**Kick-off: overhead inspection robot for utility tunnels**

A regional utility is tendering for robots to patrol its cable tunnels and conveyor galleries, which staff now walk every shift. We will offer a battery robot that hangs from an overhead rail and carries a visible and a thermal camera on a pan-tilt head. Plan for 100 a year.

**The line**
- H-section rail, 100 x 100 mm, flanges 10, web 6.
- Bends of 1 m radius, dips and crests of 2 m radius, slopes up to 60°.
- On straight stretches, position tags and charging pads hang centrally under the lower flange, up to 45 mm wide and 11 mm deep.

**Targets**
- 0.5 m/s on every slope. It must stay put if power fails.
- 48 V supply, at most 500 W, 8 h of patrol per charge. Recharge within 8 h, with no exposed contacts.
- At most 45 kg and 600 mm long. On straight track, stay within 250 mm either side of the rail's centre and 500 mm below its underside.
- See all round, from straight down to 25° above level. Reach any aim within 4 s. Read surfaces up to 450 °C.
- Measure gas, air temperature and humidity, and record sound. Sense obstacles 1.5 m away in both directions.
- Dust, dripping water, 0 to 40 °C. No explosive atmospheres.

**Parking length**
Each robot comes with a straight length of the same rail, at most 2.1 m and 20 kg complete. Its ends must stop a robot that runs in at full speed and full thrust.

**Service and cost**
The tender scores ten-year running cost. One technician must change the battery at the line in 15 minutes with hand tools, and wearing parts must be obtainable from more than one maker. Works cost: at most EUR 15,000 per robot.

# The design

## What a 60° slope asks for
I design for 40 kg. On the steepest slope the weight pulls back with 40 x 9.81 x sin 60° = 340 N. At 0.5 m/s that is 170 W at the rail.

| Way to drive | Result at 60° |
|---|---|
| Drive the rollers that carry the weight | They press with only 40 x 9.81 x cos 60° = 196 N. Friction would have to be 1.7. |
| Rack and pinion | Climbs anything, but needs a rack along every metre of an existing line, through bends and dips. |
| Two wheels pinching the web | Springs give the grip, not the weight. Chosen. |

## Pinching the web without loading the carriage
Each 200 mm wheel sits on an arm that swings about a vertical pin. One tie rod passes under the rail and joins both arms, with a spring at each end. A slide would also let the wheel follow, but needs long guides kept clean in dust; the arm needs two plain bushes.

- Spring: 25 N/mm x (56 - 34) mm = 550 N.
- Wheel: 550 x 195 / 95 = 1,130 N on the web.
- The pin stands 95 mm from the web face, so rearward thrust takes its own value off the pinch. Climbing backwards leaves 1,130 - 170 = 960 N per wheel, and friction must reach 170 / 960 = 0.18. Polyurethane treads suit that.

A 200 W servo motor gives 0.64 x 50 x 0.9 = 29 N m through a 50:1 planetary gearbox. At 3,000 rpm the wheel could run at 0.63 m/s. Each motor has a spring-applied brake.

The wheel shaft stands on the gearbox's output bearing alone. At peak thrust forward (600 N) the pinch rises to 1,730 N, together 1,830 N. That bends the 17 mm neck with 1,830 x 31.5 / 482 = 120 MPa. That 42CrMo4 stands this isn't shown yet: torque, the step to the keyed 15 mm seat and fatigue have to be worked out. The moment at the output face is 1,830 x 0.0405 = 74 N m; the bearing is rated at 150.

## Staying on the flange through bends and dips
The carrying rollers stand 380 mm apart. In a 1 m bend the rail lies asin(190 / 1,000) = 11° askew at each end, and 18 mm off the middle. Rollers fixed square to the deck would scrub, so each of the four sits in a bogie that swivels 13° either way. Two guide rollers per bogie, each pressed on the flange's edge with 45 N, steer it. The arms give 95 x sin 13° = 21 mm.

The drive pushes at the web while the mass hangs about 175 mm lower (estimate). On the slope this pitches the robot with 340 x 0.175 = 60 N m, or 157 N at one end. Weight holds that end down with only 98 N. Two sprung forks under the flange add 4 x 103 N, shared by both ends, so on a straight slope at steady speed no roller lifts. In a crest they ease to 4 x 34 N, and 98 + 68 = 166 N passes 157 only on my estimate; thrust over 166 x 380 / 175 = 360 N lifts an end there, and over 304 x 380 / 175 = 660 N on a straight slope. More preload and a thrust limit have to be worked out. At the forks, a 2 m dip or crest shifts the rail by 8 mm; their stops allow 8.4 down and 8.3 up.

On straight track a lane 50 mm wide and 13 mm deep stays free for tags and pads.

## Aiming two cameras cheaply
Servo motors with precision gears and brakes would aim faster. The cost limit decides against them: pan and tilt each get a stepper, a worm and a 50-tooth wheel, all of the same types. The worm's lead angle is atan(1 / 16) = 3.6°, so it should hold without power; vibration could make it creep, which a test must show.

| Axis | Needs | Has |
|---|---|---|
| Travel | 340 N | 2 x 29 / 0.1 = 580 N rated, 1,200 peak |
| Pan | 5 kg, assumed 20 mm off axis, on 60°: 0.85 N m | 2 N m rated, 3 peak |
| Tilt | 2.3 kg, assumed 20 mm off axis: 0.45 N m | 2 N m rated, 3 peak |

The head turns round the fixed pan spindle on two 25 x 37 x 7 bearings 26.5 mm apart. The tilt shaft has one in each side wall.

## Power, air and wiring
A 48 V, 20 Ah pack holds 960 Wh, or 120 W on average over 8 h. A 4 A contactless receiver on the deck refills it in 20 / (4 - 35 / 48) = 6.1 h with the electronics on, where 3 A would take 8.8 h. We must ask the utility whether the line's pads can feed it. One filtered fan draws air in over the gas sensor; another blows it out. Two ultrasonic sensors at each end reach 2 m.

Motor leads hang in loops for the arms' swing. The head's cables lie in slots under the battery and pass through a slip ring. Camera leads run through the hollow tilt shaft.

## Making 100 a year

| Pieces | Material and process | What it asks of the shape |
|---|---|---|
| Deck, side frames, floor | 6061 plate, laser-cut, drilled; recesses milled | flat outlines |
| Posts, bogies, forks, arms, adapter | 6061, milled | few set-ups, rounded inside corners |
| Pivot brackets | 42CrMo4, milled | open recess |
| Wheel shafts, hub bushes, roller axles | 42CrMo4, turned | steps along one axis |
| Wheel hubs and treads | 6061, turned; TPU, injected | a rib with holes to lock the tread |
| Panels, trays, camera sleds | 5052 sheet, laser-cut; all but the belly panel bent | straight bends |
| Battery tray, straps | galvanised steel, laser-cut and bent | straight bends |
| Side covers | ABS V0, injection moulded | 3 mm wall, 1° draft |
| Motor boots | CR rubber, moulded | 1 mm wall, strippable lip |
| Head housing, camera pods | A356, investment cast | thin walls, machined seats |
| Worms; worm wheels | C45, turned; phosphor bronze, hobbed | standard module 1 |
| Springs | spring steel, coiled | closed ends |
| Parking rail | 6063, extruded, sawn and drilled | tapered lower flange |
| End stops | S235 angle, sawn and drilled | stock section |

In steel, 1.9 m of this section would weigh 37 kg; aluminium gives 12.7.

Bought parts include motors, gearboxes, bearings, battery, drivers, computer and cameras. Motor and gearbox faces follow common patterns (60 mm servo, NEMA 17, ISO 9409-1), for the sake of second sources.

## Building it and changing the battery
1. Build the bogies into their posts, and the forks, drives and head as units.
2. Fit forks, posts and boots to the deck, lower the drives through it, and hang the motors from below.
3. Fit wheels, tie rod and springs, then trays, side frames and covers.
4. Add the floor with its battery, belly panel, head and end panels.
5. Back off the far spring nut, run the robot onto the rail, set both springs to 34 mm, and push the rubber cap onto the tie rod's far end.

For a battery change, six screws free the rear panel, and its two sensors are unplugged. With two plugs drawn and two screws out, the drawer slides to its stop; a thumb screw releases it.

## Check against the brief

| Target | Verdict |
|---|---|
| 60° at 0.5 m/s | Met on rated thrust; grip on wet, dusty rail to be tested |
| Holding without power | Missed on a slimy rail or with the tie rod broken; elsewhere the brakes hold it, to be tested |
| Bends, dips, crests | Bends met by travel, 21 mm against 18; dips and crests not shown, as 8.3 against 8 leaves 0.3 mm for flange tolerance and tread wear: the forks need more travel |
| Tags and pads | Met on straights, 50 x 13 mm; the lane nearly closes in a dip |
| 48 V | Met, pack and servo drivers are 48 V types |
| 500 W | To be tested; 170 W at 50% efficiency is 340, plus about 35 for electronics; missed at peak, 22 A x 48 V = 1,056 W for a second, until the servo drivers are limited to 500 - 35 = 465 W together |
| 8 h patrol | To be tested; long climbs exceed the 120 W average, and it is missed if 60° climbs take over (120 - 35) / 340 = 25% of the time, and sooner with what level running draws |
| Recharge in 8 h | Met by the sum with the electronics on, 20 / (4 - 35 / 48) = 6.1 h, if the line's pads can feed 4 A; missed if they give under 20 / 8 + 35 / 48 = 3.2 A; to be tested |
| 45 kg | To be weighed; 40 kg is the design weight |
| Length 600 | Met, 503 mm |
| 250 mm each side | Met, 223 mm at the tie rod's cap |
| 500 mm below rail | Met, 436 mm with the head tilting |
| View | Met: all round, straight down, and about 31° up before the body's corners block it |
| Any aim in 4 s | 180° / 60 = 3 s for pan, 115° / 40 = 2.9 s for tilt, plus ramps; to be tested |
| 450 °C | Met in range, camera reads to 550 °C; to be calibrated through its germanium window |
| Gas, air, sound | Sensors fitted, the microphone inside the body with the fans; to be tested |
| Obstacles at 1.5 m | 2 m sensors; missed in bends, where 1.5 m ahead lies 1.5 / 2 rad + asin(250 / 1,000) = 43 + 14 = 57° off their axis, and in dips and crests, where it lies 1.5 / 4 rad + asin(250 / 2,000) = 21.5 + 7.2 = 29° off; new ones to be tested there |
| Dust, drips, 0 to 40 °C | To be tested |
| Parking length | Met, 1.9 m and 15.7 kg |
| Run-in at full thrust | Rubber buffer squeezed by about 18 of 50 mm; to be tested |
| Battery in 15 min | To be timed |
| Second sources | To be confirmed; bearings and seals are standard sizes, and treads are made to our drawings |
| EUR 15,000 | Not costed; served by plate and sheet parts, four like bogies and the same gears on both head axes |
| Ten-year running cost | Not worked out; needs the lives and prices of treads, bearings, filters and battery |

Other weak spots remain. Reversing uphill loosens the pinch; if the wheels then slip in the grip test, the springs must be stronger. The tie rod stands 48 mm beyond the far cover, because its spare thread frees the springs; a rubber cap 22 mm across blunts its end, and pulls off to let the nut be backed off. It can still strike or snag, so a guard or a shorter rod is needed. The open grilles rule out explosive atmospheres, which the brief excludes.

## Only grip holds it on a slope
On a slimy rail, or with the tie rod broken, the brakes hold nothing and 40 kg runs down on whoever is below. The model that follows still lacks these changes:

- A catch that clamps the flange at overspeed, without power or pinch; its force, room and weight have to be worked out.
- More distance sensors at each end, aimed into the bends, dips and crests; their beams, seats and sockets have to be worked out.
- Forks with more travel and preload; their stops, springs and room have to be worked out.
- A guard for the tie rod, or a shorter rod.
- A larger, heavier pack and a deeper body to hold it, if patrols average over 120 W; we must ask the utility how much they climb. Over 8 x (4 - 35 / 48) = 26 Ah, the receiver must grow with it.

The first four hold up release, and so does the pack, until the utility's answer and a test show that 20 Ah will do. So does the receiver, until the utility confirms that the pads can feed it.

design.py (build123d, millimetres) builds the pieces and their assembly, and ends with product, the parts list, where each made piece names the folder of its shop programs. Its other words: bodies: what moves as one, the first standing still; joins: how the copies of a body hold; joints: a tree, each at 0 in the pose drawn; stops: copies that meet at the end of a range; loops: pins that close a linkage; couples: gears, screws, belts and cables; followers: pushed along until they touch; springs: their two ends; cables: drawn only; order: each copy with the way it comes from, and how far; show: about six seconds of the product at work; stands: false if it is held, hung or bolted down; mounted: what a wall, door or bench holds; pushed: stays until it is moved on; bends: pressed aside as the other moves; yearly: how many are made in a year; spec: the ratings, loads, sizes and flows of such a product; drives: what moves each axis; tools: tool points with their payload; unit: two parts of one bought reducer or screw. Part 1 of 5:

FILE: design.py
"""Rail-mounted inspection robot: a friction-driven carriage under an H-beam, with a two-camera pan-tilt head."""

import functools
import math
from dataclasses import dataclass

from build123d import *

# X runs along the rail and Y across it. Heights are counted from the top of the deck.
DECK_Z = 363

RAIL_L, RAIL_W, RAIL_H, RAIL_FLANGE, RAIL_WEB, RAIL_Z = 1900, 100, 100, 10, 6, 50
RAIL_BOLT_X, RAIL_BOLT_Y = 885, 28  # for end stops and hangers
NOSE_L, NOSE_IN, RAMP_H, RAMP_ANGLE = 40, 10, 4, 30  # each end of the lower flange leads the guide and counter rollers in
STOP_LEG, STOP_T, STOP_W, STOP_X = 80, 10, 100, 860
BUFFER_D, BUFFER_H, BUFFER_Z, BUFFER_STUD, BUFFER_PLATE = 50, 50, -5, 28, 2.5  # 160 N/mm: a run-in at full speed and peak thrust squeezes it by 18
LIMIT_AT, LIMIT_D, LIMIT_L, LIMIT_TOP = (96, 12), 12, 50, 36  # the limit switch feels its magnets through the rail's flange
LIMIT_MAGNET, LIMIT_PITCH, LIMIT_EARLY = (90, 12, 18), 70, 60  # the stop loop opens 60 before each buffer, and the brakes need 30

# Body
BODY_L, BODY_W, DECK_T = 500, 290, 10
DECK_NOSE = 1.5  # the deck's ends stand proud of the panels, so that they alone meet the buffers
TRAVEL = STOP_X - BUFFER_H - BODY_L / 2 - DECK_NOSE
KNEE_Z, BELLY_Z, BELLY_L, PANEL_T, BELLY_T = -124, -158, 380, 2, 3
SLOPE = math.degrees(math.atan2(KNEE_Z - BELLY_Z, (BODY_L - BELLY_L) / 2))
FRAME_T = 10
FRAME_Y = (BODY_W - FRAME_T) / 2
PANEL_SCREW_Z, BELLY_SCREW_X = (-27, -67, -107), (-140, -70, 0, 70, 140)
SONAR_Z, SONAR_D = (-69, -98), 18
BUTTON_DOWN, STOP_BUTTON_Y, BUTTON_Y = 43, -122, (-83.5, -45)
LAMP_DOWN, LAMP_Y, LAMP_D = 35, (66, 86, 106, 126), 5
FLOOR_L, FLOOR_T, FLOOR_SCREW_X = 300, 5, 105
FLOOR_Z = BELLY_Z + BELLY_T + FLOOR_T
MOTOR_BAY = 65  # half the gap in each side frame
CABLE_SLOT, CABLE_SLOT_W = 70, 8
END_SEAL, SIDE_SEAL, FOAM_SQUEEZE = (6, 268), (4, 128), 0.3  # side and length of the strips under the deck's edges

# Side covers
COVER_RIM, COVER_RISE, COVER_FACET, COVER_WALL = 10, 20, 35, 3
DRAFT, COVER_BOSS = 1, 9
NOTCH_L, SHOULDER_Z, EAR_W, EAR_Z, EAR_ROOT = 260, 69, 70, 108, 4
GRILLE_X, GRILLE_Z, GRILLE_D, GRILLE_RIM, GRILLE_T = 150, -84, 60, 70, 1
GRILLE_HOLE, GRILLE_PITCH = 3, 4.5
COVER_STUDS, COVER_SCREWS = [(side * 78, z) for side in (-1, 1) for z in (-72, -138)], [(side * 222, -60) for side in (-1, 1)]
COVER_SLOT, COVER_EYE, COVER_LIFT, COVER_LOCK = 6, 10, 9, (11, 7.2)  # a cover hangs in four keyholes, and a screw in a slot at each end locks it
COVER_PLAY, COVER_LAND, COVER_RAMP = 0.3, 14, 12  # the studs' heads slide on lands that are sized from the frame's outer face, and a countersunk eye leads them on
SPEAKER_PITCH, SPEAKER_CUT, FAN_PITCH, FAN_CUT, FAN_T = 53, 61, 50, 57, 15
FAN_COLLAR, FILTER_D, FILTER_T = (70, 14.5), 58, 10  # a foam gasket leads each fan to its grille and holds a filter
SPEAKER_STANDOFF_H, SPEAKER_GASKET = 22, (56, 68, 6)  # each speaker stands close behind its grille, and a foam ring shuts that grille off from the box

# Posts and bogies: the origin lies on the bogie's pivot, and +y points to the rail
BOGIE_X, BOGIE_Y, BOGIE_SWIVEL = 190, 82, 13
POST_L, POST_T, POST_R, EAR_T = 120, 40, 5, 10
POST_BACK = BOGIE_Y - BODY_W / 2
POST_FACE = POST_BACK + POST_T
WINDOW_W, WINDOW_H, WINDOW_R = 72, 42, 10
UPPER_ARM_Z, UPPER_ARM_R, LOWER_ARM_Z, LOWER_ARM_R, LOWER_ARM_ROOT = 100, 13, 50, 11, 52
POST_TIE, POST_FOOT, POST_DOWEL = (44.5, BOGIE_Y - FRAME_Y), (48, -33), (48, -46)
BOGIE_L, BOGIE_T, BOGIE_R, BOGIE_GAP = 90, 20, 3, 56
BOGIE_FOOT, BOGIE_SEAT, BOGIE_TOP = 42, 70.2, 99
GUIDE_X, GUIDE_D, GUIDE_H, GUIDE_SPAN = 34, 16, 16, 20
FORK_W, FORK_T = 12, 5
GUIDE_Y, GUIDE_Z = BOGIE_Y - (RAIL_W + GUIDE_D) / 2, BOGIE_FOOT + FORK_T + GUIDE_SPAN / 2
GUIDE_PIN, GUIDE_STROKE, GUIDE_PLAY = 5, (-2.5, 0.3), 0.1  # each guide roller is sprung onto the flange's edge, and gives 1.5 in a bend of R1000
YOKE_T, YOKE_BACK = 1.5, 11
GUIDE_SPRING_D, GUIDE_WIRE, GUIDE_SPRING_L, GUIDE_FREE, GUIDE_COILS = 8, 1.2, 19, 25, 9  # 7.5 N/mm: 45 N on each roller sets a bogie straight with 1.5 N m
ROLLER_D, ROLLER_W, ROLLER_CORE, ROLLER_Y = 50, 22, 36, 31
ROLLER_Z = RAIL_Z + RAIL_FLANGE + ROLLER_D / 2
ROLLER_SEAT = 4  # from the roller's face to its first bearing
DROP_PIN, ODOMETER_X, ODOMETER_WAY = (-33, 80), -15, -31

# Counter forks: two swing arms under the rail, back to back on one base. The origin lies on the deck under a fork's pivot, and +x points to its rollers
COUNTER_X, COUNTER_Z, COUNTER_ARM, COUNTER_NOSE = 25, 28, 40, 53
COUNTER_W, COUNTER_H = 50, 18  # a lane 50 wide and 13 deep stays free under the flange, for the tags and the charging pad
COUNTER_TAIL, COUNTER_HEEL, COUNTER_LUG, COUNTER_PIN = 14, (5, 1.8), (16, 24), 8
COUNTER_BED, COUNTER_ANVIL = 14.5, 20  # the bed's edge stops a fork 8.4 down and its heel 8.3 up, past the dip and the crest of R2000 at the ends of a slope
COUNTER_D, COUNTER_TYRE, COUNTER_STUD, COUNTER_SPRINGS = 40, 11, 12, 24
COUNTER_SPRING_D, COUNTER_WIRE, COUNTER_SPRING_L, COUNTER_FREE, COUNTER_COILS = 20, 2.3, 31, 43, 6  # 8.6 N/mm: 103 N on each roller
COUNTER_POCKET, COUNTER_SINK = COUNTER_SPRING_D + 2, 7  # each spring stands in a pocket of the deck and one of its fork

# Drive: the origin lies on the wheel's axis, and +y points to the rail
WHEEL_D, WHEEL_H, WHEEL_Z, HUB_D, SHAFT_D = 200, 35, 87, 150, 17
WHEEL_Y = (WHEEL_D + RAIL_WEB) / 2
HUB_BORE, HUB_BUSH, HUB_FLOOR, HUB_BOSS, HUB_RIM, HUB_WEB = 15, 32, 2, 52, 4, 6
TREAD_T, RIB_HOLE, RIB_HOLES, HUB_DRAIN = 7, 7, 12, 4  # the tread wraps a rib of the hub and runs through its holes
KEY_W, KEY_L, KEY_DEEP, KEY_OVER = 5, 30, 3, 2.3  # DIN 6885 A 5 x 5
ARM_D, ARM_Z, ARM_TOP, ARM_BLEND, ARM_SWING = 104, 2, 62, 13, 13
ARM_RELIEF, ARM_STEP = 4, (38, 47)  # the step at y and z keeps the drum 15 from the flange, for the give and wear of the tread
ARM_WEB = (-3, 22)
PIVOT, PIVOT_R, PIVOT_D, PIVOT_L = (95, 5), 22, 12, 80
SOCKET_D, SOCKET_AF, SOCKET_HEAD, PIVOT_SEAT = 18, 22, 9, -6  # the pivot screw stands in a steel socket
LUG_END, LUG_Y, LUG_H = -123, (-9, 11), 40
ROD_X, ROD_Z, ROD_D, ROD_NEAR, ROD_THREAD, ROD_KEY = -100, 30, 10, 163, 30, 5
ROD_SLACK = 55  # thread added at the far end: backed off along it, the nut frees both springs
ROD_FAR = ROD_NEAR + ROD_SLACK
ROD_CAP_D, ROD_CAP_L, ROD_CAP_T = 22, 25, 5  # a rubber cap blunts the far end, and pulls off to free the nut's way
SPRING_D, SPRING_WIRE, SPRING_L, SPRING_FREE, SPRING_COILS, SPRING_SINK = 35, 4, 34, 56, 3.5, 2  # 25 N/mm: 550 N on the lug, 1130 N on the wheel
SPRING_Y, SEAT_T, SPRING_STROKE = WHEEL_Y - LUG_Y[0] - SPRING_SINK, 7, 5
SWIVEL_D, SWIVEL_BALL, SWIVEL_W, SWIVEL_RING, CUP_T, CUP_BOSS, CUP_POCKET = 22, 18, 12, 7, 3, 2, (42, 36)  # ISO 12240-1 G, GE 10
SWIVEL_Y = SPRING_Y - CUP_T - CUP_BOSS - SWIVEL_W / 2
BRACKET_W, BRACKET_TOP, BRACKET_UNDER = 40, 73.5, 63.5
BRACKET_WALL, BRACKET_TOE, BRACKET_FOOT, BRACKET_ROOT = (23, 33), 60, 10, 4  # from the pivot toward the rail
BRACKET_WAIST = (29, 42)  # y and z of the recess that the flange sweeps through in a bend
GEARBOX_D, GEARBOX_Z, GEARBOX_RATIO = 64, 6, 50  # size 64, two stages
GEARBOX_FLANGE, GEARBOX_FLANGE_T, GEARBOX_SEAT, GEARBOX_PCD = 86, 4, 44.5, 79
OUTPUT_Z, OUTPUT_PCD, OUTPUT_PILOT, SHAFT_FLANGE, SHAFT_FLANGE_T = 64, 31.5, 20, 44, 6  # ISO 9409-1-31.5-4-M5
SHAFT_PILOT = OUTPUT_PILOT - 0.1  # d9, so that the pilot and the dowel beside it both enter the gearbox's flange
NECK_D, NECK_BORE, NECK_PCD, NECK_SPIGOT, NECK_SEAT = 30, 25, 56, 2, 29
MOTOR_FLANGE_T, MOTOR_RECESS, CLAMP_LUG, CLAMP_SLIT, CLAMP_X = 10, 3.5, (41, 20), 3, -37
FLANGE_BEVEL, FLANGE_LEAN = 7, 30  # height and angle: the flange swings under the side cover's facet in a bend
SERVO_Z, SERVO_SIDE, SERVO_CORNER, SERVO_PCD, SERVO_PILOT, SERVO_SHAFT = -29, 60, 80, 70, 50, 14  # 60 mm servo flange
OPENING, OPENING_R, OPENING_AT = 80, 24, (2, 101)
BOOT_T, BOOT_DEEP, BOOT_LIP, BOOT_GRIP = 1, 18, 3, 0.9

# Equipment inside the body
BATTERY, STRAP_X, STRAP_Y, STRAP_W, STRAP_T, STRAP_LIFT = (290, 92, 82), 110, 66, 20, 2, 4
DRAWER_X, DRAWER_LIP, PAD_L, PAD_T, PAD_GAP = -133, 25, 30, 5, 3.5  # the foam is squeezed 30%
PULL_L, PULL_SLOT, DRAWER_LUG, DRAWER_STOP = 50, (26, 72), (12, 59), (-88, -55.5)  # the lug meets the stop after 188, with the pack still under the rear strap
DUCT, DUCT_Y = (160, 40, 15), -90
TRAY_X, TRAY_W, TRAY_Z, TRAY_LIP, MOUNT_H = (52, 232), 256, -25, 12, 15
TRAY_UNDER = TRAY_Z - PANEL_T
MOUNTS = [(x, side * y) for x, y in ((60, 75), (222, 95)) for side in (-1, 1)]
DRIVER, DRIVER_AT = (72, 104, 30), [(104, -63), (104, 63)]
COMPUTER, COMPUTER_AT = (88, 124, 30), (-186, 0)
ROUTER, ROUTER_AT = (60, 76, 26), (-102, 76)
GAS_SENSOR, GAS_STANDOFF_H = (40, 60, 24), 20  # it faces the intake fan, ahead of all that warms the air
CHARGER, CHARGER_AT, CHARGER_LEAD = (80, 72, 25), (-206, 0), (-239, 26)
TAG_READER, TAG_READER_AT, TAG_LEAD = (50, 40, 12), (140, 0), (150, 12)
BOARD_T, BOARD_R, STANDOFF_H = 1.6, 2, 8
POWER_BOARD, POWER_BOARD_X, BOARD_MARGIN = (80, 150), 188, 5
POWER_PLUGS = {"battery": (172, 0), "charger": (194, 36), "near drive": (160, -32), "far drive": (160, 32), "near bus": (156, -54), "far bus": (156, 54), "computer": (176, -68), "head": (174, 68),
               "near fan": (197, -68), "far fan": (194, 68), "stop button": (210, -68), "power button": (221, -54), "start button": (221, -40),
               "upper sonar": (190, -24), "lower sonar": (190, 24), "limit switch": (221, 12), "tag reader": (221, 28), "lamps": (221, 50)}

# Head
ADAPTER, ADAPTER_T, ADAPTER_R, ADAPTER_BOLTS = 175, 20, 5, 160
HEAD_Z = BELLY_Z - ADAPTER_T
BASE_W, BASE_L, BASE_NECK, BASE_LIP, BASE_H, BASE_BOLTS, LIP_SCREWS = 94, 127, 88, 4, 29, (80, 74), (78, 112)
BASE_WALL, BASE_FLOOR, BASE_CORNER, BASE_BOSS, BASE_RECESS, BASE_RISE = 4, 6, 24, 56, 48, 16  # the upper pan bearing lies in a raised boss
ADAPTER_BORE, ADAPTER_WELL, ADAPTER_FLOOR, ADAPTER_SINK = 30, 130, 8, 7.5
HOUSING_W, HOUSING_FRONT, HOUSING_BACK, HOUSING_Z, HOUSING_H = 121, -69, 106, -215, 148
CHIN_H, CHIN_SIDE, CHIN_BACK = 20, 6.5, 55
HOUSING_SIDE, HOUSING_WALL = 4, 2.5
LID_T, LID_PAD, LID_RIM, LID_R = 4, 9.5, 1.2, 4
LID_SCREWS = [(x, y) for x in (-53, 53) for y in (HOUSING_FRONT + 7, HOUSING_BACK - 7)]
TILT_Y, TILT_Z = -12, -295
POD, POD_X, POD_FRONT, POD_BACK, POD_CAP = 90, 116, -65, 61, 11  # along y from the tilt axis
POD_WALL, POD_SIDE, POD_NOSE, POD_SPIGOT, POD_CORNER, POD_CAP_PITCH = 2, 4, 4, 8, 3.5, 50
LENS_RING, LENS_COLLAR = (39, 46, 5), 50  # a rubber ring in the nose carries the front of each camera
LENS_D, LENS_Z, LIGHT_D, LIGHT_X, LIGHT_Z, GLASS_T = 40, 10, 20, 20, -25, 2
SHIELD_L, SHIELD_OUT, SHIELD_UNDER, SHIELD_TOP, SHIELD_R = 150, 56, -51, -21, 10
SHIELD_T, SHIELD_TAB, SHIELD_TAB_TOP, SHIELD_SCREWS = 2.5, 70, -30, [(y, -35) for y in (-26, 0, 26)]
SLED_Z, SLED_FRONT, SLED_BACK, SLED_W, SLED_DROP, SLED_T = -15, -44, 66, 54, 19, 3
CAMERA_SCREWS = [(x, y) for x in (-16, 16) for y in (-15, 25)]

# Pan and tilt gearing. The origin lies on the wheel's axis, in the face that the worm bracket is screwed to
MODULE, TEETH, WORM_PD, BACKLASH, PRESSURE_ANGLE = 1, 50, 16, 0.04, 20
WORM_LEAD, WORM_HELIX = math.pi * MODULE, math.degrees(math.atan(MODULE / WORM_PD))
WORM_X, WORM_Z, WORM_L, WORM_SPAN, WORM_NECK = 33.05, 22.5, 22, 24, 13
GEAR_W, GEAR_HUB, GEAR_NOSE, GEAR_SCREW, GEAR_INDEX, HOME_GAP = 10, 35, 14, -9, (15, -16), 4.5
CHEEK_T, CHEEK_W, CHEEK_H, BRACKET_BASE = 10, 26, 34, 10
WORM_BRACKET_SCREWS, MESH_HOLE = [(35, -16), (35, 16)], 5.5  # the bracket shifts in these holes until the worm runs without play
STEPPER, STEPPER_L, STEPPER_PITCH, STEPPER_PILOT, STEPPER_CHAMFER, STEPPER_SHAFT = 42.3, 34, 31, 22, 4.5, 13  # NEMA 17
STUB_D, STUB_FLAT, COUPLING_D, COUPLING_HUB, COUPLING_DISC, LANTERN_L, LANTERN_BORE = 5, 0.5, 16, 7, 4, 21, 18  # an Oldham coupling keeps the motor's run-out off the worm's bearings
JOURNAL, COLLAR, WAVE_H = 25, 28, 1.2
TAB_T, TAB_W, TAB_IN = 1.25, 5, 2  # DIN 5406 MB 5
SMALL_KEY_W, SMALL_KEY_L, SMALL_KEY_DEEP, SMALL_KEY_OVER, GEAR_KEY_Z = 3, 10, 1.8, 1.4, -7.5  # DIN 6885 A 3 x 3, for the thin walls of hollow shafts
CAP_D, CAP_FLANGE, CAP_T, CAP_L, CAP_PCD, SEAL_SEAT = 46, 62, 3, 15.5, 53, 7.3
PAN_TOP, PAN_UPPER, PAN_LOWER = -192, -206.5, -233  # the bearing housing's top, and each bearing's underside
SPINDLE_Z, SPINDLE_END, SPINDLE_BORE, SPINDLE_FLANGE, SPINDLE_PCD, SLIP_RING_PCD = HEAD_Z - BASE_H + BASE_RISE + BASE_FLOOR, -262, 16, 52, 41, 22
TILT_BORE, TILT_CLIP, TILT_END, TILT_WINDOW_X = 18, 79, 82.5, 25
TILT_RANGE, TILT_PIN, TILT_PIN_L, TILT_PIN_R = 95, 4, 12, 27  # a pin on each hub meets two on the housing, 5 past the working range
POD_HUB_D, POD_HUB_T, POD_HUB_PILOT, POD_HUB_PCD = 48, 7, 32, 39
HEAD_BOARD, HEAD_BOARD_AT, HEAD_STANDOFF_H = (60, 84), (22, 50), 45
HEAD_BOARD_SCREWS = [(-4, 34), (48, 12), (-4, 88), (48, 88)]
HEAD_PLUGS = {"slip ring": (24, 13), "camera": (47, 46), "thermal": (47, 57), "network": (47, 65), "pan home": (-3, 47), "tilt home": (-3, 62), "pan motor": (12, 85), "tilt motor": (31, 85)}
HEAD_SWITCH, HEAD_SWITCH_AT = (30, 30, 10), (25, -20)

# Standard parts: ISO 261 pitch, ISO 273 clearance hole, ISO 4762 head and key, ISO 10642 head
PITCH = {2: 0.4, 3: 0.5, 4: 0.7, 5: 0.8, 6: 1, 8: 1.25, 10: 1.5, 25: 1.5}
CLEAR = {2: 2.4, 3: 3.4, 4: 4.5, 5: 5.5, 6: 6.6, 8: 9, 10: 11}
CAP_HEAD, KEY = {2: 3.8, 3: 5.5, 4: 7, 5: 8.5, 6: 10, 8: 13}, {2: 1.5, 3: 2.5, 4: 3, 5: 4, 6: 5, 8: 6}
SUNK_HEAD, CLINCH_HOLE = 2.24, 4.2
PRESS = 0.02  # what a seat is smaller than the pin or ring that is pressed into it
SHOULDERS = {5: (4, 8, 9, 4, 2.5), 12: (10, 16, 18, 8, 6)}  # thread and its length, head and its height, key
BEARINGS = {688: (8, 16, 5), 6900: (10, 22, 6), 6000: (10, 26, 8), 6805: (25, 37, 7)}
LOW = (Align.CENTER, Align.CENTER, Align.MIN)
CUT = Mode.SUBTRACT


# ---------------------------------------------------------------- features


@dataclass
class Holes:
    """Like holes in one face, whose z points out of the metal. kind: drill, tap, ream, bore (to size, with a flat floor), sink (a counterbore), or mouth (only the lead-in)."""

    kind: str
    d: float
    face: Plane
    points: list
    depth: float
    through: bool = False
    mouth: float = 0  # diameter of a countersink or lead-in, 90 degrees
    fine: float = 0  # pitch of a fine thread

    def pitch(self):
        return self.fine or PITCH[self.d]

    def pilot(self):
        """Diameter and depth of a tapped hole's core."""
        return round(self.d - self.pitch() + 0.01, 1), self.depth + 2 * self.pitch()

    def seats(self, lift=0.0):
        """Where the screws or pins of these holes stand."""
        return [self.face.location * Pos(x, y, lift) for x, y in self.points]


def top(z):
    """A face that looks up; points are x, y."""
    return Plane.XY.offset(z)


def under(z):
    """A face that looks down; points are x, -y."""
    return Plane((0, 0, z), (1, 0, 0), (0, 0, -1))


def front(y):
    """A face that looks to -y; points are x, z."""
    return Plane((0, y, 0), (1, 0, 0), (0, -1, 0))


def back(y):
    """A face that looks to +y; points are -x, z."""
    return Plane((0, y, 0), (-1, 0, 0), (0, 1, 0))


def flank(x, side):
    """A face that looks to side * x; points are side * y, z."""
    return Plane((x, 0, 0), (0, side, 0), (side, 0, 0))


def flipped(points):
    return [(x, -y) for x, y in points]


def paired(x, y):
    return [(-x, y), (x, y)]


def grid(w, h, at=(0, 0)):
    return [(at[0] + i * w / 2, at[1] + j * h / 2) for i in (-1, 1) for j in (-1, 1)]


def circle(pcd, count, start=0, at=(0, 0)):
    turns = [math.radians(start + 360 * k / count) for k in range(count)]
    return [(at[0] + pcd / 2 * math.cos(t), at[1] + pcd / 2 * math.sin(t)) for t in turns]


def clear(m, face, points, depth):
    return Holes("drill", CLEAR[m], face, points, depth, True)


def sunk(m, face, points, depth):
    return Holes("drill", CLEAR[m], face, points, depth, True, SUNK_HEAD * m)


def pinned(d, face, points, depth, through=True):
    """Seats that pins are pressed into, from this face."""
    return Holes("ream", d - PRESS, face, points, depth, through, d + 0.8)


def located(face, points):
    """Holes that slip onto 5 mm dowels."""
    return Holes("drill", 5.1, face, points, 8, mouth=6)


def drill(holes):
    for h in holes:
        with Locations(*h.seats()):
            Cylinder(h.d / 2, h.depth, align=(Align.CENTER, Align.CENTER, Align.MAX), mode=CUT)
            if h.kind == "tap" and not h.through:
                Cylinder(h.pilot()[0] / 2, h.pilot()[1], align=(Align.CENTER, Align.CENTER, Align.MAX), mode=CUT)
            if h.mouth:
                Cone(h.d / 2, h.mouth / 2, (h.mouth - h.d) / 2, align=(Align.CENTER, Align.CENTER, Align.MAX), mode=CUT)


def block(xs, ys, zs, mode=Mode.ADD):
    with Locations((min(xs), min(ys), min(zs))):
        Box(max(xs) - min(xs), max(ys) - min(ys), max(zs) - min(zs), align=Align.MIN, mode=mode)


def disc(d, z0, z1, at=(0, 0), mode=Mode.ADD):
    with Locations((*at, min(z0, z1))):
        Cylinder(d / 2, abs(z1 - z0), align=LOW, mode=mode)


def both(width):
    return (-width / 2, width / 2)


def turned(*profile, mode=Mode.ADD):
    """Revolves a profile of (diameter, z) about z."""
    with BuildSketch(Plane.XZ, mode=Mode.PRIVATE) as half:
        Polygon(*[(d / 2, z) for d, z in profile], align=None)
    revolve(half.sketch, Axis.Z, mode=mode)


def inset(points, by):
    """An anticlockwise outline, moved inward with sharp corners."""
    out = []
    for a, b, c in zip(points[-1:] + points[:-1], points, points[1:] + points[:1]):
        n, m = (Vector(p[1] - q[1], q[0] - p[0]).normalized() for p, q in ((a, b), (b, c)))
        shift = (n + m) * (by / (1 + n.dot(m)))
        out.append((b[0] + shift.X, b[1] + shift.Y))
    return out


def tapered_arm(root_y, root_w, r):
    """The straight flanks of an arm that runs from its root to a round end about the origin."""
    turn = math.atan2(root_y, root_w / 2) + math.acos(r / math.hypot(root_w / 2, root_y))
    x, y = r * math.cos(turn), r * math.sin(turn)
    return [(-root_w / 2, root_y), (root_w / 2, root_y), (x, y), (-x, y)]


def near_points(shapes, points, reach=1.5):
    return [s for s in shapes if any(math.hypot(s.center().X - x, s.center().Y - y) < reach for x, y in points)]


def folded(plane, points, radii, t, width):
    """Sheet of thickness t, bent at each inner point of a line that is the left-hand face; radii are inside ones."""
    n = [Vector(p[1] - q[1], q[0] - p[0]).normalized() for p, q in zip(points, points[1:])]
    shifts = [n[0], *((a + b) / (1 + a.dot(b)) for a, b in zip(n, n[1:])), n[-1]]
    other = [(p[0] - t * s.X, p[1] - t * s.Y) for p, s in zip(points, shifts)]
    with BuildSketch(plane, mode=Mode.PRIVATE) as section:
        Polygon(*other, *points[::-1], align=None)
        for k, r in enumerate(radii, 1):
            hollow, crown = (points[k], other[k]) if n[k - 1].cross(n[k]).Z > 0 else (other[k], points[k])
            fillet(section.vertices().sort_by_distance(hollow)[0], r)
            fillet(section.vertices().sort_by_distance(crown)[0], r + t)
    extrude(section.sketch, width / 2, both=True)


def ears(size, at=(0, 0)):
    """The two fixing holes of a cased unit, one at each end."""
    return [(at[0], at[1] + side * (size[1] / 2 + 5)) for side in (-1, 1)]


# ---------------------------------------------------------------- rail

RAIL_SECTION = [(s * y, s * z) for s in (1, -1) for y, z in ((RAIL_W / 2, -RAIL_H / 2), (RAIL_W / 2, RAIL_FLANGE - RAIL_H / 2), (RAIL_WEB / 2, RAIL_FLANGE - RAIL_H / 2),
                                                             (RAIL_WEB / 2, RAIL_H / 2 - RAIL_FLANGE), (RAIL_W / 2, RAIL_H / 2 - RAIL_FLANGE), (RAIL_W / 2, RAIL_H / 2))]
LIMIT_MAGNETS = [(-LIMIT_AT[0] + side * (TRAVEL - LIMIT_EARLY + LIMIT_MAGNET[0] / 2), RAIL_FLANGE + (LIMIT_MAGNET[1] - RAIL_H) / 2) for side in (-1, 1)]  # on the far side of the web
RAIL_HOLES = [*(clear(8, face, grid(2 * RAIL_BOLT_X, 2 * RAIL_BOLT_Y), RAIL_FLANGE) for face in (under(-RAIL_H / 2), top(RAIL_H / 2))),
              Holes("tap", 4, back(RAIL_WEB / 2), [(x + by, z) for x, z in LIMIT_MAGNETS for by in both(LIMIT_PITCH)], RAIL_WEB, True)]
RAMP_L = RAMP_H / math.tan(math.radians(RAMP_ANGLE))


def rail_length():
    with BuildPart() as length:
        with BuildSketch(Plane.YZ):
            Polygon(*RAIL_SECTION, align=None)
        extrude(amount=RAIL_L / 2, both=True)
    return length.part


def make_rail(holes=RAIL_HOLES):
    plain, end, edge, foot = rail_length(), RAIL_L / 2, RAIL_W / 2, -RAIL_H / 2
    with BuildPart() as rail:
        add(plain)
        with BuildSketch(top(foot)):
            Polygon((end, edge), (end - NOSE_L, edge), (end, edge - NOSE_IN), align=None)
            mirror(about=Plane.XZ)
            mirror(about=Plane.YZ)
        extrude(amount=RAIL_FLANGE, mode=CUT)
        with BuildSketch(Plane.XZ):
            Polygon((end, foot), (end, foot + RAMP_H), (end - RAMP_L, foot), align=None)
            mirror(about=Plane.YZ)
        extrude(amount=edge, both=True, mode=CUT)
        drill(holes)
    return rail.part


STOP_HOLES = [clear(8, under(-STOP_T), [(RAIL_BOLT_X - STOP_X, y) for y in both(2 * RAIL_BOLT_Y)], STOP_T),
              clear(10, flank(0, -1), [(0, BUFFER_Z - RAIL_Z)], STOP_T)]


@functools.cache
def make_end_stop():
    with BuildPart() as stop:
        block((0, STOP_LEG), both(STOP_W), (-STOP_T, 0))
        block((0, STOP_T), both(STOP_W), (-STOP_LEG, 0))
        drill(STOP_HOLES)
    return stop.part


# ---------------------------------------------------------------- frame


def at_posts(points):
    return [(side * (x0 + x), side * (y - BOGIE_Y)) for side in (1, -1) for x0 in (BOGIE_X, -BOGIE_X) for x, y in points]


PIVOTS = [(PIVOT[0], side * (PIVOT[1] - WHEEL_Y)) for side in (1, -1)]
BRACKET_SCREWS, BRACKET_DOWELS = paired(12, BRACKET_TOE - 8), paired(12, sum(BRACKET_WALL) / 2)
COUNTER_SCREWS, COUNTER_DOWELS = grid(72, 36), [(0, y) for y in both(36)]
ODOMETER_HOLE, LEAD_HOLE = (-BOGIE_X - ODOMETER_X, BOGIE_Y - ODOMETER_WAY), 12  # a lead's plug passes, and a split bush then closes the hole


def at_pivots(points):
    return [(px + x, py + math.copysign(y, -py)) for px, py in PIVOTS for x, y in points]


DECK_FEET = clear(6, under(-DECK_T), flipped(at_posts(paired(*POST_FOOT))), DECK_T)
DECK_FORKS = clear(6, under(-DECK_T), COUNTER_SCREWS, DECK_T)
DECK_POCKETS = Holes("sink", COUNTER_POCKET, top(0), grid(2 * (COUNTER_X + COUNTER_ARM), COUNTER_SPRINGS), COUNTER_SINK)
DECK_LEADS = Holes("drill", LEAD_HOLE, top(0), [CHARGER_LEAD, TAG_LEAD, ODOMETER_HOLE], DECK_T, True)
DECK_DOWELS = pinned(5, top(0), at_posts(paired(*POST_DOWEL)) + at_pivots(BRACKET_DOWELS) + COUNTER_DOWELS, DECK_T)
FRAME_DOWELS = pinned(5, under(-DECK_T), grid(2 * BOGIE_X, 2 * FRAME_Y), DECK_T)
DECK_HOLES = [DECK_FEET, DECK_FORKS, DECK_LEADS, DECK_DOWELS, FRAME_DOWELS,
              clear(5, top(0), at_posts(paired(*POST_TIE)), DECK_T),
              Holes("ream", SOCKET_D, under(-DECK_T), PIVOTS, DECK_T, True, SOCKET_D + 1),
              Holes("tap", 8, top(0), at_pivots(BRACKET_SCREWS), DECK_T, True),
              Holes("tap", 4, top(0), [(side * x, y) for side in (1, -1) for x, y in MOUNTS], DECK_T, True),
              Holes("tap", LIMIT_D, top(0), [LIMIT_AT], DECK_T, True, fine=1),
              Holes("tap", 3, top(0), ears(CHARGER, CHARGER_AT) + ears(TAG_READER, TAG_READER_AT), DECK_T, True)]


def make_deck(holes=(DECK_POCKETS, *DECK_HOLES)):
    with BuildPart() as deck:
        block(both(BODY_L + 2 * DECK_NOSE), both(BODY_W), (-DECK_T, 0))
        with BuildSketch():  # the motors hang through these
            with Locations(OPENING_AT, *flipped([OPENING_AT])):
                RectangleRounded(OPENING, OPENING, OPENING_R)
        extrude(amount=-DECK_T, mode=CUT)
        drill(holes)
    return deck.part


POST_TIES = clear(5, top(SHOULDER_Z), paired(*POST_TIE), SHOULDER_Z)
POST_HOLES = [POST_TIES,
              pinned(8, top(EAR_Z), [(0, 0)], EAR_Z - LOWER_ARM_Z),  # both pivot pins are pressed in flush
              Holes("mouth", 8 - PRESS, under(LOWER_ARM_Z), [(0, 0)], 5, mouth=8.8),
              Holes("tap", 6, under(0), flipped(paired(*POST_FOOT)), 14),
              located(under(0), flipped(paired(*POST_DOWEL))),
              Holes("drill", LEAD_HOLE, under(WINDOW_H), flipped([(ODOMETER_X, ODOMETER_WAY)]), SHOULDER_Z - WINDOW_H, True)]


@functools.cache
def make_post(holes=POST_HOLES):
    ear_face = POST_BACK + EAR_T
    with BuildPart() as post:
        with BuildSketch():
            with Locations((0, POST_BACK + POST_T / 2)):
                RectangleRounded(POST_L, POST_T, POST_R)
        extrude(amount=SHOULDER_Z)
        with BuildSketch(top(LOWER_ARM_Z)) as lower:
            with Locations((0, POST_FACE - 5)):
                Rectangle(POST_L - 2 * POST_R, 10)
            Polygon(*tapered_arm(POST_FACE, LOWER_ARM_ROOT, LOWER_ARM_R), align=None)
            Circle(LOWER_ARM_R)
            fillet(near_points(lower.vertices(), paired(LOWER_ARM_ROOT / 2, POST_FACE)), 9)
        extrude(amount=SHOULDER_Z - LOWER_ARM_Z)
        with BuildSketch(front(POST_BACK)) as ear:
            with Locations((0, SHOULDER_Z)):
                Rectangle(EAR_W, EAR_Z - SHOULDER_Z, align=(Align.CENTER, Align.MIN))
                Rectangle(POST_L - 2 * POST_R, 10, align=(Align.CENTER, Align.MAX))
            fillet(near_points(ear.vertices(), paired(EAR_W / 2, SHOULDER_Z)), EAR_ROOT)
        extrude(amount=-EAR_T)
        with BuildSketch(top(UPPER_ARM_Z)):
            Polygon(*tapered_arm(ear_face, EAR_W, UPPER_ARM_R), align=None)
            Circle(UPPER_ARM_R)
        extrude(amount=EAR_Z - UPPER_ARM_Z)
        with BuildSketch(top(UPPER_ARM_Z)) as pocket:  # lightens the upper arm
            Polygon((-24, ear_face + 6), (24, ear_face + 6), (0, -4), align=None)
            fillet(pocket.vertices(), 5.5)
        extrude(amount=EAR_Z - UPPER_ARM_Z, mode=CUT)
        with BuildSketch(front(POST_BACK)):
            RectangleRounded(WINDOW_W, 2 * WINDOW_H, WINDOW_R)
        extrude(amount=-POST_T, mode=CUT)
        drill(holes)
    return post.part


FORK_Z = (BOGIE_FOOT, BOGIE_FOOT + FORK_T + GUIDE_SPAN)
GUIDE_SLOTS, GUIDE_SLOT = paired(GUIDE_X, GUIDE_Y + sum(GUIDE_STROKE) / 2), (GUIDE_PIN + GUIDE_STROKE[1] - GUIDE_STROKE[0], GUIDE_PIN + GUIDE_PLAY)
GUIDE_SEAT = -YOKE_BACK - GUIDE_SPRING_L  # from a guide roller's axis to the floor of its spring's pocket
BOGIE_BUSHES = [Holes("bore", 10, face, [(0, 0)], 6.5, mouth=10.6) for face in (top(BOGIE_TOP), under(BOGIE_SEAT))]
BOGIE_HOLES = [*BOGIE_BUSHES,
               Holes("sink", GUIDE_SPRING_D + 0.5, back(BOGIE_T / 2), paired(GUIDE_X, GUIDE_Z), BOGIE_T / 2 - GUIDE_Y - GUIDE_SEAT),
               Holes("ream", 8, back(BOGIE_T / 2), [(0, ROLLER_Z)], BOGIE_T, True, 8.8),
               pinned(8, back(BOGIE_T / 2), [(-DROP_PIN[0], DROP_PIN[1])], BOGIE_T),
               Holes("tap", 8, back(BOGIE_T / 2), [(-ODOMETER_X, ROLLER_Z)], BOGIE_T, True, fine=1),
               Holes("drill", 8.2, top(BOGIE_TOP), [(0, 0)], BOGIE_TOP - BOGIE_SEAT - BOGIE_BUSHES[1].depth, True)]  # with the axle out, both pivot pins are driven down through this


@functools.cache
def make_bogie(holes=BOGIE_HOLES):
    with BuildPart() as bogie:
        with BuildSketch(top(BOGIE_FOOT)):
            RectangleRounded(BOGIE_L, BOGIE_T, BOGIE_R)
        extrude(amount=BOGIE_TOP - BOGIE_FOOT)
        block(both(BOGIE_GAP), both(BOGIE_T), (BOGIE_FOOT, BOGIE_SEAT), CUT)
        for z in FORK_Z:
            with BuildSketch(top(z)):
                with Locations(*paired(GUIDE_X, GUIDE_Y)):
                    Circle(FORK_W / 2)
                    Rectangle(FORK_W, GUIDE_Y - BOGIE_T / 2, align=(Align.CENTER, Align.MAX))
                with Locations(*GUIDE_SLOTS):
                    SlotOverall(*GUIDE_SLOT, rotation=90, mode=CUT)
            extrude(amount=FORK_T)
        drill(holes)
    return bogie.part


YOKE_H = GUIDE_SPAN - 2 * GUIDE_PLAY
YOKE_LINE = [(FORK_W / 2, -YOKE_H / 2), (-YOKE_BACK, -YOKE_H / 2), (-YOKE_BACK, YOKE_H / 2), (FORK_W / 2, YOKE_H / 2)]
YOKE_HOLES = [Holes("ream", GUIDE_PIN - PRESS, under(-YOKE_H / 2), [(0, 0)], YOKE_H, True)]


@functools.cache
def make_guide_yoke(holes=YOKE_HOLES):  # it brings the spring's push to both ends of the roller's pin
    with BuildPart() as yoke:
        folded(Plane.YZ, YOKE_LINE, [YOKE_T] * 2, YOKE_T, FORK_W)
        with BuildSketch():
            Rectangle(2 * FORK_W, FORK_W, align=(Align.CENTER, Align.MIN))
            Circle(FORK_W / 2, mode=CUT)
        extrude(amount=YOKE_H, both=True, mode=CUT)
        drill(holes)
    return yoke.part


AXLE_SEAT = ROLLER_Y + ROLLER_SEAT - BOGIE_T / 2
AXLE_CLIP = AXLE_SEAT + 2 * BEARINGS[6000][2]
AXLE_TAIL, AXLE_THREAD, AXLE_COLLAR, AXLE_FLATS = -BOGIE_T - 11, 15, 14, 12
AXLE_PROFILE = [(0, AXLE_TAIL), (6.4, AXLE_TAIL), (7.98, AXLE_TAIL + 0.8), (7.98, 0), (AXLE_COLLAR, 0), (AXLE_COLLAR, AXLE_SEAT), (10, AXLE_SEAT), (10, AXLE_CLIP),
                (9.6, AXLE_CLIP), (9.6, AXLE_CLIP + 1.1), (10, AXLE_CLIP + 1.1), (10, AXLE_CLIP + 2.5), (9, AXLE_CLIP + 3), (0, AXLE_CLIP + 3)]


@functools.cache
def make_roller_axle():
    with BuildPart() as axle:
        turned(*AXLE_PROFILE)
        for side in (-1, 1):  # spanner flats
            block((side * AXLE_FLATS / 2, side * AXLE_COLLAR), both(AXLE_COLLAR), (0, 8), CUT)
    return axle.part


CORE_BORE, CORE_FLOOR = BEARINGS[6000][1] - 0.015, ROLLER_SEAT + 2 * BEARINGS[6000][2]  # N7, since the outer rings turn
CORE_PROFILE = [(ROLLER_CORE, 0), (ROLLER_CORE, ROLLER_W), (22, ROLLER_W), (22, CORE_FLOOR), (CORE_BORE, CORE_FLOOR), (CORE_BORE, ROLLER_SEAT), (27.2, ROLLER_SEAT),
                (27.2, ROLLER_SEAT - 1.5), (CORE_BORE, ROLLER_SEAT - 1.5), (CORE_BORE, 0.5), (CORE_BORE + 1, 0)]  # with a DIN 472 groove
CORE_GROOVES, CORE_ROOT = [(z, z + 3.15) for z in (4, ROLLER_W - 7.15)], ROLLER_CORE - 2  # they lock the tread on


@functools.cache
def make_roller_core():
    with BuildPart() as core:
        turned(*CORE_PROFILE)
        for z0, z1 in CORE_GROOVES:
            turned((CORE_ROOT, z0), (ROLLER_CORE, z0), (ROLLER_CORE, z1), (CORE_ROOT, z1), mode=CUT)
    return core.part


def tread(core, bore, d, h, edge):  # the core is blasted and given a bonding agent before it goes into the mould
    with BuildPart() as tyre:
        disc(d, 0, h)
        fillet(tyre.edges().filter_by(GeomType.CIRCLE), edge)
        disc(bore, 0, h, mode=CUT)
        add(core, mode=CUT)
    return tyre.part


@functools.cache
def make_roller_tread():
    return tread(make_roller_core(), CORE_ROOT, ROLLER_D, ROLLER_W, 1.5)


COUNTER_UNDER, COUNTER_TOP, COUNTER_AXLE = COUNTER_Z - COUNTER_H / 2, COUNTER_Z + COUNTER_H / 2, (COUNTER_ARM, RAIL_Z - COUNTER_D / 2)
COUNTER_SOLE, COUNTER_DROP, COUNTER_SLOT = COUNTER_UNDER - COUNTER_HEEL[1], COUNTER_Z - COUNTER_BED, COUNTER_LUG[1] + 2.2
COUNTER_SWING = [math.degrees(math.asin(COUNTER_H / 2 / math.hypot(COUNTER_ANVIL, COUNTER_DROP)) - math.atan2(COUNTER_DROP, COUNTER_ANVIL)),
                 math.degrees(math.asin(COUNTER_DROP / math.hypot(COUNTER_TAIL, COUNTER_Z - COUNTER_SOLE)) - math.atan2(COUNTER_Z - COUNTER_SOLE, COUNTER_TAIL))]
COUNTER_PIVOT = pinned(COUNTER_PIN, front(-COUNTER_W / 2), [(0, COUNTER_Z)], COUNTER_W)
COUNTER_STUDS = [Holes("tap", 8, face, [(side * COUNTER_AXLE[0], COUNTER_AXLE[1])], COUNTER_STUD + 2) for face, side in ((front(-COUNTER_W / 2), 1), (back(COUNTER_W / 2), -1))]
COUNTER_CORE = Holes("drill", COUNTER_STUDS[0].pilot()[0], front(-COUNTER_W / 2), [COUNTER_AXLE], COUNTER_W, True)  # one core hole puts both studs in line
COUNTER_POCKETS = Holes("sink", COUNTER_POCKET, under(COUNTER_UNDER), [(COUNTER_ARM, y) for y in both(COUNTER_SPRINGS)], COUNTER_SPRING_L - COUNTER_SINK - COUNTER_UNDER)
COUNTER_HOLES = [COUNTER_PIVOT, COUNTER_CORE, *COUNTER_STUDS, COUNTER_POCKETS]


@functools.cache
def make_counter_fork(holes=COUNTER_HOLES):  # its two sprung rollers run under the flange's edges and hold the carrying rollers down against pitch and roll
    with BuildPart() as fork:
        block((-COUNTER_TAIL, COUNTER_NOSE), both(COUNTER_W), (COUNTER_UNDER, COUNTER_TOP))
        block((-COUNTER_TAIL, COUNTER_HEEL[0] - COUNTER_TAIL), both(COUNTER_W), (COUNTER_SOLE, COUNTER_UNDER))
        with BuildSketch():
            with Locations((-COUNTER_TAIL, 0)):
                RectangleRounded(4 * COUNTER_TAIL, COUNTER_SLOT, 5.5)
        extrude(amount=COUNTER_TOP, mode=CUT)
        drill(holes)
    return fork.part


FORK_BASE_BORES = [Holes("ream", COUNTER_PIN + 2, front(-COUNTER_LUG[1] / 2), paired(COUNTER_X, COUNTER_Z), COUNTER_LUG[1], True, COUNTER_PIN + 2.6)]
FORK_BASE_HOLES = [Holes("tap", 6, under(0), COUNTER_SCREWS, COUNTER_BED, True), located(under(0), COUNTER_DOWELS)]


def make_fork_base(holes=FORK_BASE_HOLES + FORK_BASE_BORES):
    with BuildPart() as base:
        block(both(2 * (COUNTER_X + COUNTER_ANVIL)), both(COUNTER_W), (0, COUNTER_BED))
        with BuildSketch():
            with Locations(*paired(COUNTER_X, 0)):
                Rectangle(*COUNTER_LUG)
        extrude(amount=COUNTER_Z + COUNTER_LUG[0] / 2)
        drill(holes)
    return base.part


def coil(d, wire, length):  # the room that a fitted spring takes
    with BuildPart() as spring:
        disc(d, 0, length)
        disc(d - 2 * wire, 0, length, mode=CUT)
    return spring.part


@functools.cache
def make_counter_spring():
    return coil(COUNTER_SPRING_D, COUNTER_WIRE, COUNTER_SPRING_L)


@functools.cache
def make_guide_spring():
    return coil(GUIDE_SPRING_D, GUIDE_WIRE, GUIDE_SPRING_L)


FRAME_END, FRAME_WINDOW_X = BODY_L / 2 - PANEL_T, 101
FRAME_HEEL = (BELLY_L / 2 - 1, BELLY_Z + BELLY_T)
FRAME_GAS = Holes("tap", 3, back(FRAME_T / 2), [(GRILLE_X + y, GRILLE_Z) for _, y in ears(GAS_SENSOR)], FRAME_T, True)
FRAME_SPEAKER = Holes("tap", 3, front(-FRAME_T / 2), grid(SPEAKER_PITCH, SPEAKER_PITCH, (GRILLE_X, GRILLE_Z)), FRAME_T, True)
FRAME_FAN = Holes("tap", 4, front(-FRAME_T / 2), grid(FAN_PITCH, FAN_PITCH, (-GRILLE_X, GRILLE_Z)), FRAME_T, True)
FRAME_HOLES = [FRAME_GAS, FRAME_SPEAKER, FRAME_FAN, located(top(-DECK_T), paired(BOGIE_X, 0)),
               Holes("tap", 5, top(-DECK_T), [(x0 + x, 0) for x0 in (-BOGIE_X, BOGIE_X) for x in both(2 * POST_TIE[0])], 12.5),
               Holes("tap", 4, under(FLOOR_Z), [(x, 0) for x in BELLY_SCREW_X] + paired(FLOOR_SCREW_X, 0), 9.5),
               *(Holes("tap", 3, flank(side * FRAME_END, side), [(0, z) for z in PANEL_SCREW_Z], 7) for side in (-1, 1))]
FRAME_RAMPS = Holes("mouth", COVER_EYE, back(FRAME_T / 2 - COVER_PLAY), [(-x, z + COVER_LIFT) for x, z in COVER_STUDS], 2, mouth=COVER_RAMP)

def frame_plate():
    half = [(0, FLOOR_Z), (FLOOR_L / 2 + 0.3, FLOOR_Z), (FLOOR_L / 2 + 0.3, BELLY_Z + BELLY_T), FRAME_HEEL, (FRAME_END, KNEE_Z + 2),
            (FRAME_END, -DECK_T), (MOTOR_BAY, -DECK_T), (MOTOR_BAY, FLOOR_Z + 16), (0, FLOOR_Z + 16)]
    with BuildPart() as frame:
        with BuildSketch(Plane.XZ) as plate:
            Polygon(*half, align=None)
            mirror(about=Plane.YZ)
            fillet(near_points(plate.vertices(), [half[4], (-half[4][0], half[4][1]), *paired(MOTOR_BAY, FLOOR_Z + 16)]), 6)
            with Locations((GRILLE_X, GRILLE_Z)):
                Circle(SPEAKER_CUT / 2, mode=CUT)
            with Locations((-GRILLE_X, GRILLE_Z)):
                Circle(FAN_CUT / 2, mode=CUT)
            with Locations(*paired(FRAME_WINDOW_X, GRILLE_Z - 2)):
                RectangleRounded(16, 76, 6, mode=CUT)
            with Locations(*COVER_STUDS):
                with Locations((0, COVER_LIFT / 2)):
                    SlotCenterToCenter(COVER_LIFT, COVER_SLOT, rotation=90, mode=CUT)
                with Locations((0, COVER_LIFT)):
                    Circle(COVER_EYE / 2, mode=CUT)
            with Locations(*COVER_SCREWS):
                SlotOverall(*COVER_LOCK, mode=CUT)
            with Locations(*paired(210, GRILLE_Z - 12)):
                RectangleRounded(36, 44, 8, mode=CUT)
            with Locations(*paired(BOGIE_X, -34)):
                RectangleRounded(60, 24, 8, mode=CUT)
        extrude(amount=FRAME_T / 2, both=True)
    return frame.part


@functools.cache
def make_side_frame(holes=[*FRAME_HOLES, FRAME_RAMPS]):
    plate = frame_plate()
    with BuildPart() as frame:
        add(plate)
        with BuildSketch(front(FRAME_T / 2)):
            with Locations(*[(x, z + COVER_LIFT / 2) for x, z in COVER_STUDS]):
                SlotCenterToCenter(COVER_LIFT, COVER_LAND, rotation=90)
        extrude(amount=COVER_PLAY, mode=CUT)
        drill(holes)
    return frame.part


BELLY_SCREWS = [(x, y) for x in BELLY_SCREW_X for y in both(2 * FRAME_Y)]
ADAPTER_SCREWS = grid(ADAPTER_BOLTS, ADAPTER_BOLTS) + circle(ADAPTER_BOLTS, 4)
FLOOR_FIXING = sunk(4, under(-FLOOR_T), grid(2 * FLOOR_SCREW_X, 2 * FRAME_Y), FLOOR_T)  # these hold it with the belly panel off
FLOOR_STRAPS = Holes("tap", 4, top(0), grid(2 * STRAP_X, 2 * STRAP_Y) + [DRAWER_STOP], FLOOR_T, True)
FLOOR_HOLES = [FLOOR_FIXING, FLOOR_STRAPS, clear(4, top(0), BELLY_SCREWS, FLOOR_T),
               Holes("tap", 4, top(0), ADAPTER_SCREWS + [(DRAWER_X, y) for y in both(2 * STRAP_Y)], FLOOR_T, True)]


def make_floor(holes=FLOOR_HOLES):
    with BuildPart() as floor:
        with BuildSketch():
            RectangleRounded(FLOOR_L, BODY_W, 3)
            Circle(ADAPTER_BORE / 2, mode=CUT)
            for side in (-1, 1):  # the head's cables lie in these, under the battery
                with Locations((side * CABLE_SLOT / 2, CABLE_SLOT / 2)):
                    SlotCenterToCenter(CABLE_SLOT * math.sqrt(2), CABLE_SLOT_W, rotation=side * 45, mode=CUT)
            with GridLocations(150, 212, 2, 2):
                RectangleRounded(110, 36, 10, mode=CUT)
            with GridLocations(228, 0, 2, 1):
                RectangleRounded(36, 80, 10, mode=CUT)
        extrude(amount=-FLOOR_T)
        drill(holes)
    return floor.part


# ---------------------------------------------------------------- panels and covers

BELLY_HOLES = [sunk(4, under(0), BELLY_SCREWS, BELLY_T), clear(4, under(0), ADAPTER_SCREWS, BELLY_T), Holes("drill", ADAPTER_BORE, under(0), [(0, 0)], BELLY_T, True)]


def make_belly_panel():
    with BuildPart() as panel:
        block(both(BELLY_L - 2.5), both(BODY_W), (0, BELLY_T))
        drill(BELLY_HOLES)
    return panel.part


STRIP = Plane((0, 0, KNEE_Z), (0, 1, 0), (math.sin(math.radians(SLOPE)), 0, -math.cos(math.radians(SLOPE))))  # points are y, and up the slope
PANEL_SCREWS = clear(3, flank(0, 1), [(y, z) for y in both(2 * FRAME_Y) for z in PANEL_SCREW_Z], PANEL_T)
PANEL_SONARS = Holes("drill", SONAR_D + 0.2, flank(0, 1), [(0, z) for z in SONAR_Z], PANEL_T, True)
PANEL_STOP = Holes("drill", 19.2, STRIP, [(STOP_BUTTON_Y, -BUTTON_DOWN)], PANEL_T, True)
PANEL_BUTTONS = Holes("drill", 16.2, STRIP, [(y, -BUTTON_DOWN) for y in BUTTON_Y], PANEL_T, True)
PANEL_LAMPS = Holes("drill", LAMP_D + 0.2, STRIP, [(y, -LAMP_DOWN) for y in LAMP_Y], PANEL_T, True)
PANEL_LINE = [((BELLY_L - BODY_L) / 2, BELLY_Z), (0, KNEE_Z), (0, -DECK_T - 0.3)]


def end_panel(holes):
    with BuildPart() as panel:
        folded(Plane.XZ, PANEL_LINE[::-1], [PANEL_T], PANEL_T, BODY_W)
        drill(holes)
    return panel.part


def make_front_panel():
    return end_panel([PANEL_SCREWS, PANEL_SONARS, PANEL_STOP, PANEL_BUTTONS, PANEL_LAMPS])


def make_rear_panel():
    return end_panel([PANEL_SCREWS, PANEL_SONARS])


COVER_HALF = [(BELLY_L / 2, BELLY_Z), (BODY_L / 2, KNEE_Z), (BODY_L / 2, SHOULDER_Z), (NOTCH_L / 2, SHOULDER_Z), (NOTCH_L / 2, -DECK_T)]
COVER_OUTLINE = COVER_HALF + [(-x, z) for x, z in COVER_HALF[::-1]]
COVER_DEEP = COVER_RIM + COVER_RISE
COVER_INSERTS = Holes("drill", 5, back(0), [(-x, z) for x, z in COVER_STUDS + COVER_SCREWS], 9)


def cover_body(wall):
    """The faceted shape of a side cover; with a wall, the room inside it."""
    lean = math.atan2(COVER_FACET, COVER_RISE)
    rim, flat = COVER_RIM - wall * math.tan(lean / 2), COVER_FACET + wall * math.tan((math.pi / 2 - lean) / 2)
    half, crest = EAR_W / 2 - wall, EAR_Z - wall
    ridge, foot = rim + half / math.tan(lean), SHOULDER_Z - COVER_FACET - 2 * wall
    with BuildPart(mode=Mode.PRIVATE) as ear:
        with BuildSketch(top(foot)):
            Polygon((half, 0), (-half, 0), (-half, -rim), (0, -ridge), (half, -rim), align=None)
        extrude(amount=crest - foot)
        with BuildSketch(Plane.YZ):
            Polygon((0, foot), (0, crest), (-rim, crest), (-ridge - COVER_RISE / 10, crest - half - COVER_FACET / 10), (-ridge - COVER_RISE / 10, foot), align=None)
        extrude(amount=EAR_W, both=True, mode=Mode.INTERSECT)
        with BuildSketch(Plane.XZ):
            Polygon((-half, foot), (half, foot), (half, crest), (-half, crest), align=None)
        extrude(amount=2 * COVER_DEEP, taper=DRAFT, mode=Mode.INTERSECT)
    with BuildPart() as body:
        for y, by in ((0, wall), (rim, wall + rim * math.tan(math.radians(DRAFT))), (COVER_DEEP - wall, flat)):
            with BuildSketch(front(-y)):
                Polygon(*inset(COVER_OUTLINE, by), align=None)
        loft(ruled=True)
        with Locations(*paired(BOGIE_X, 0)):
            add(ear.part)
    return body.part
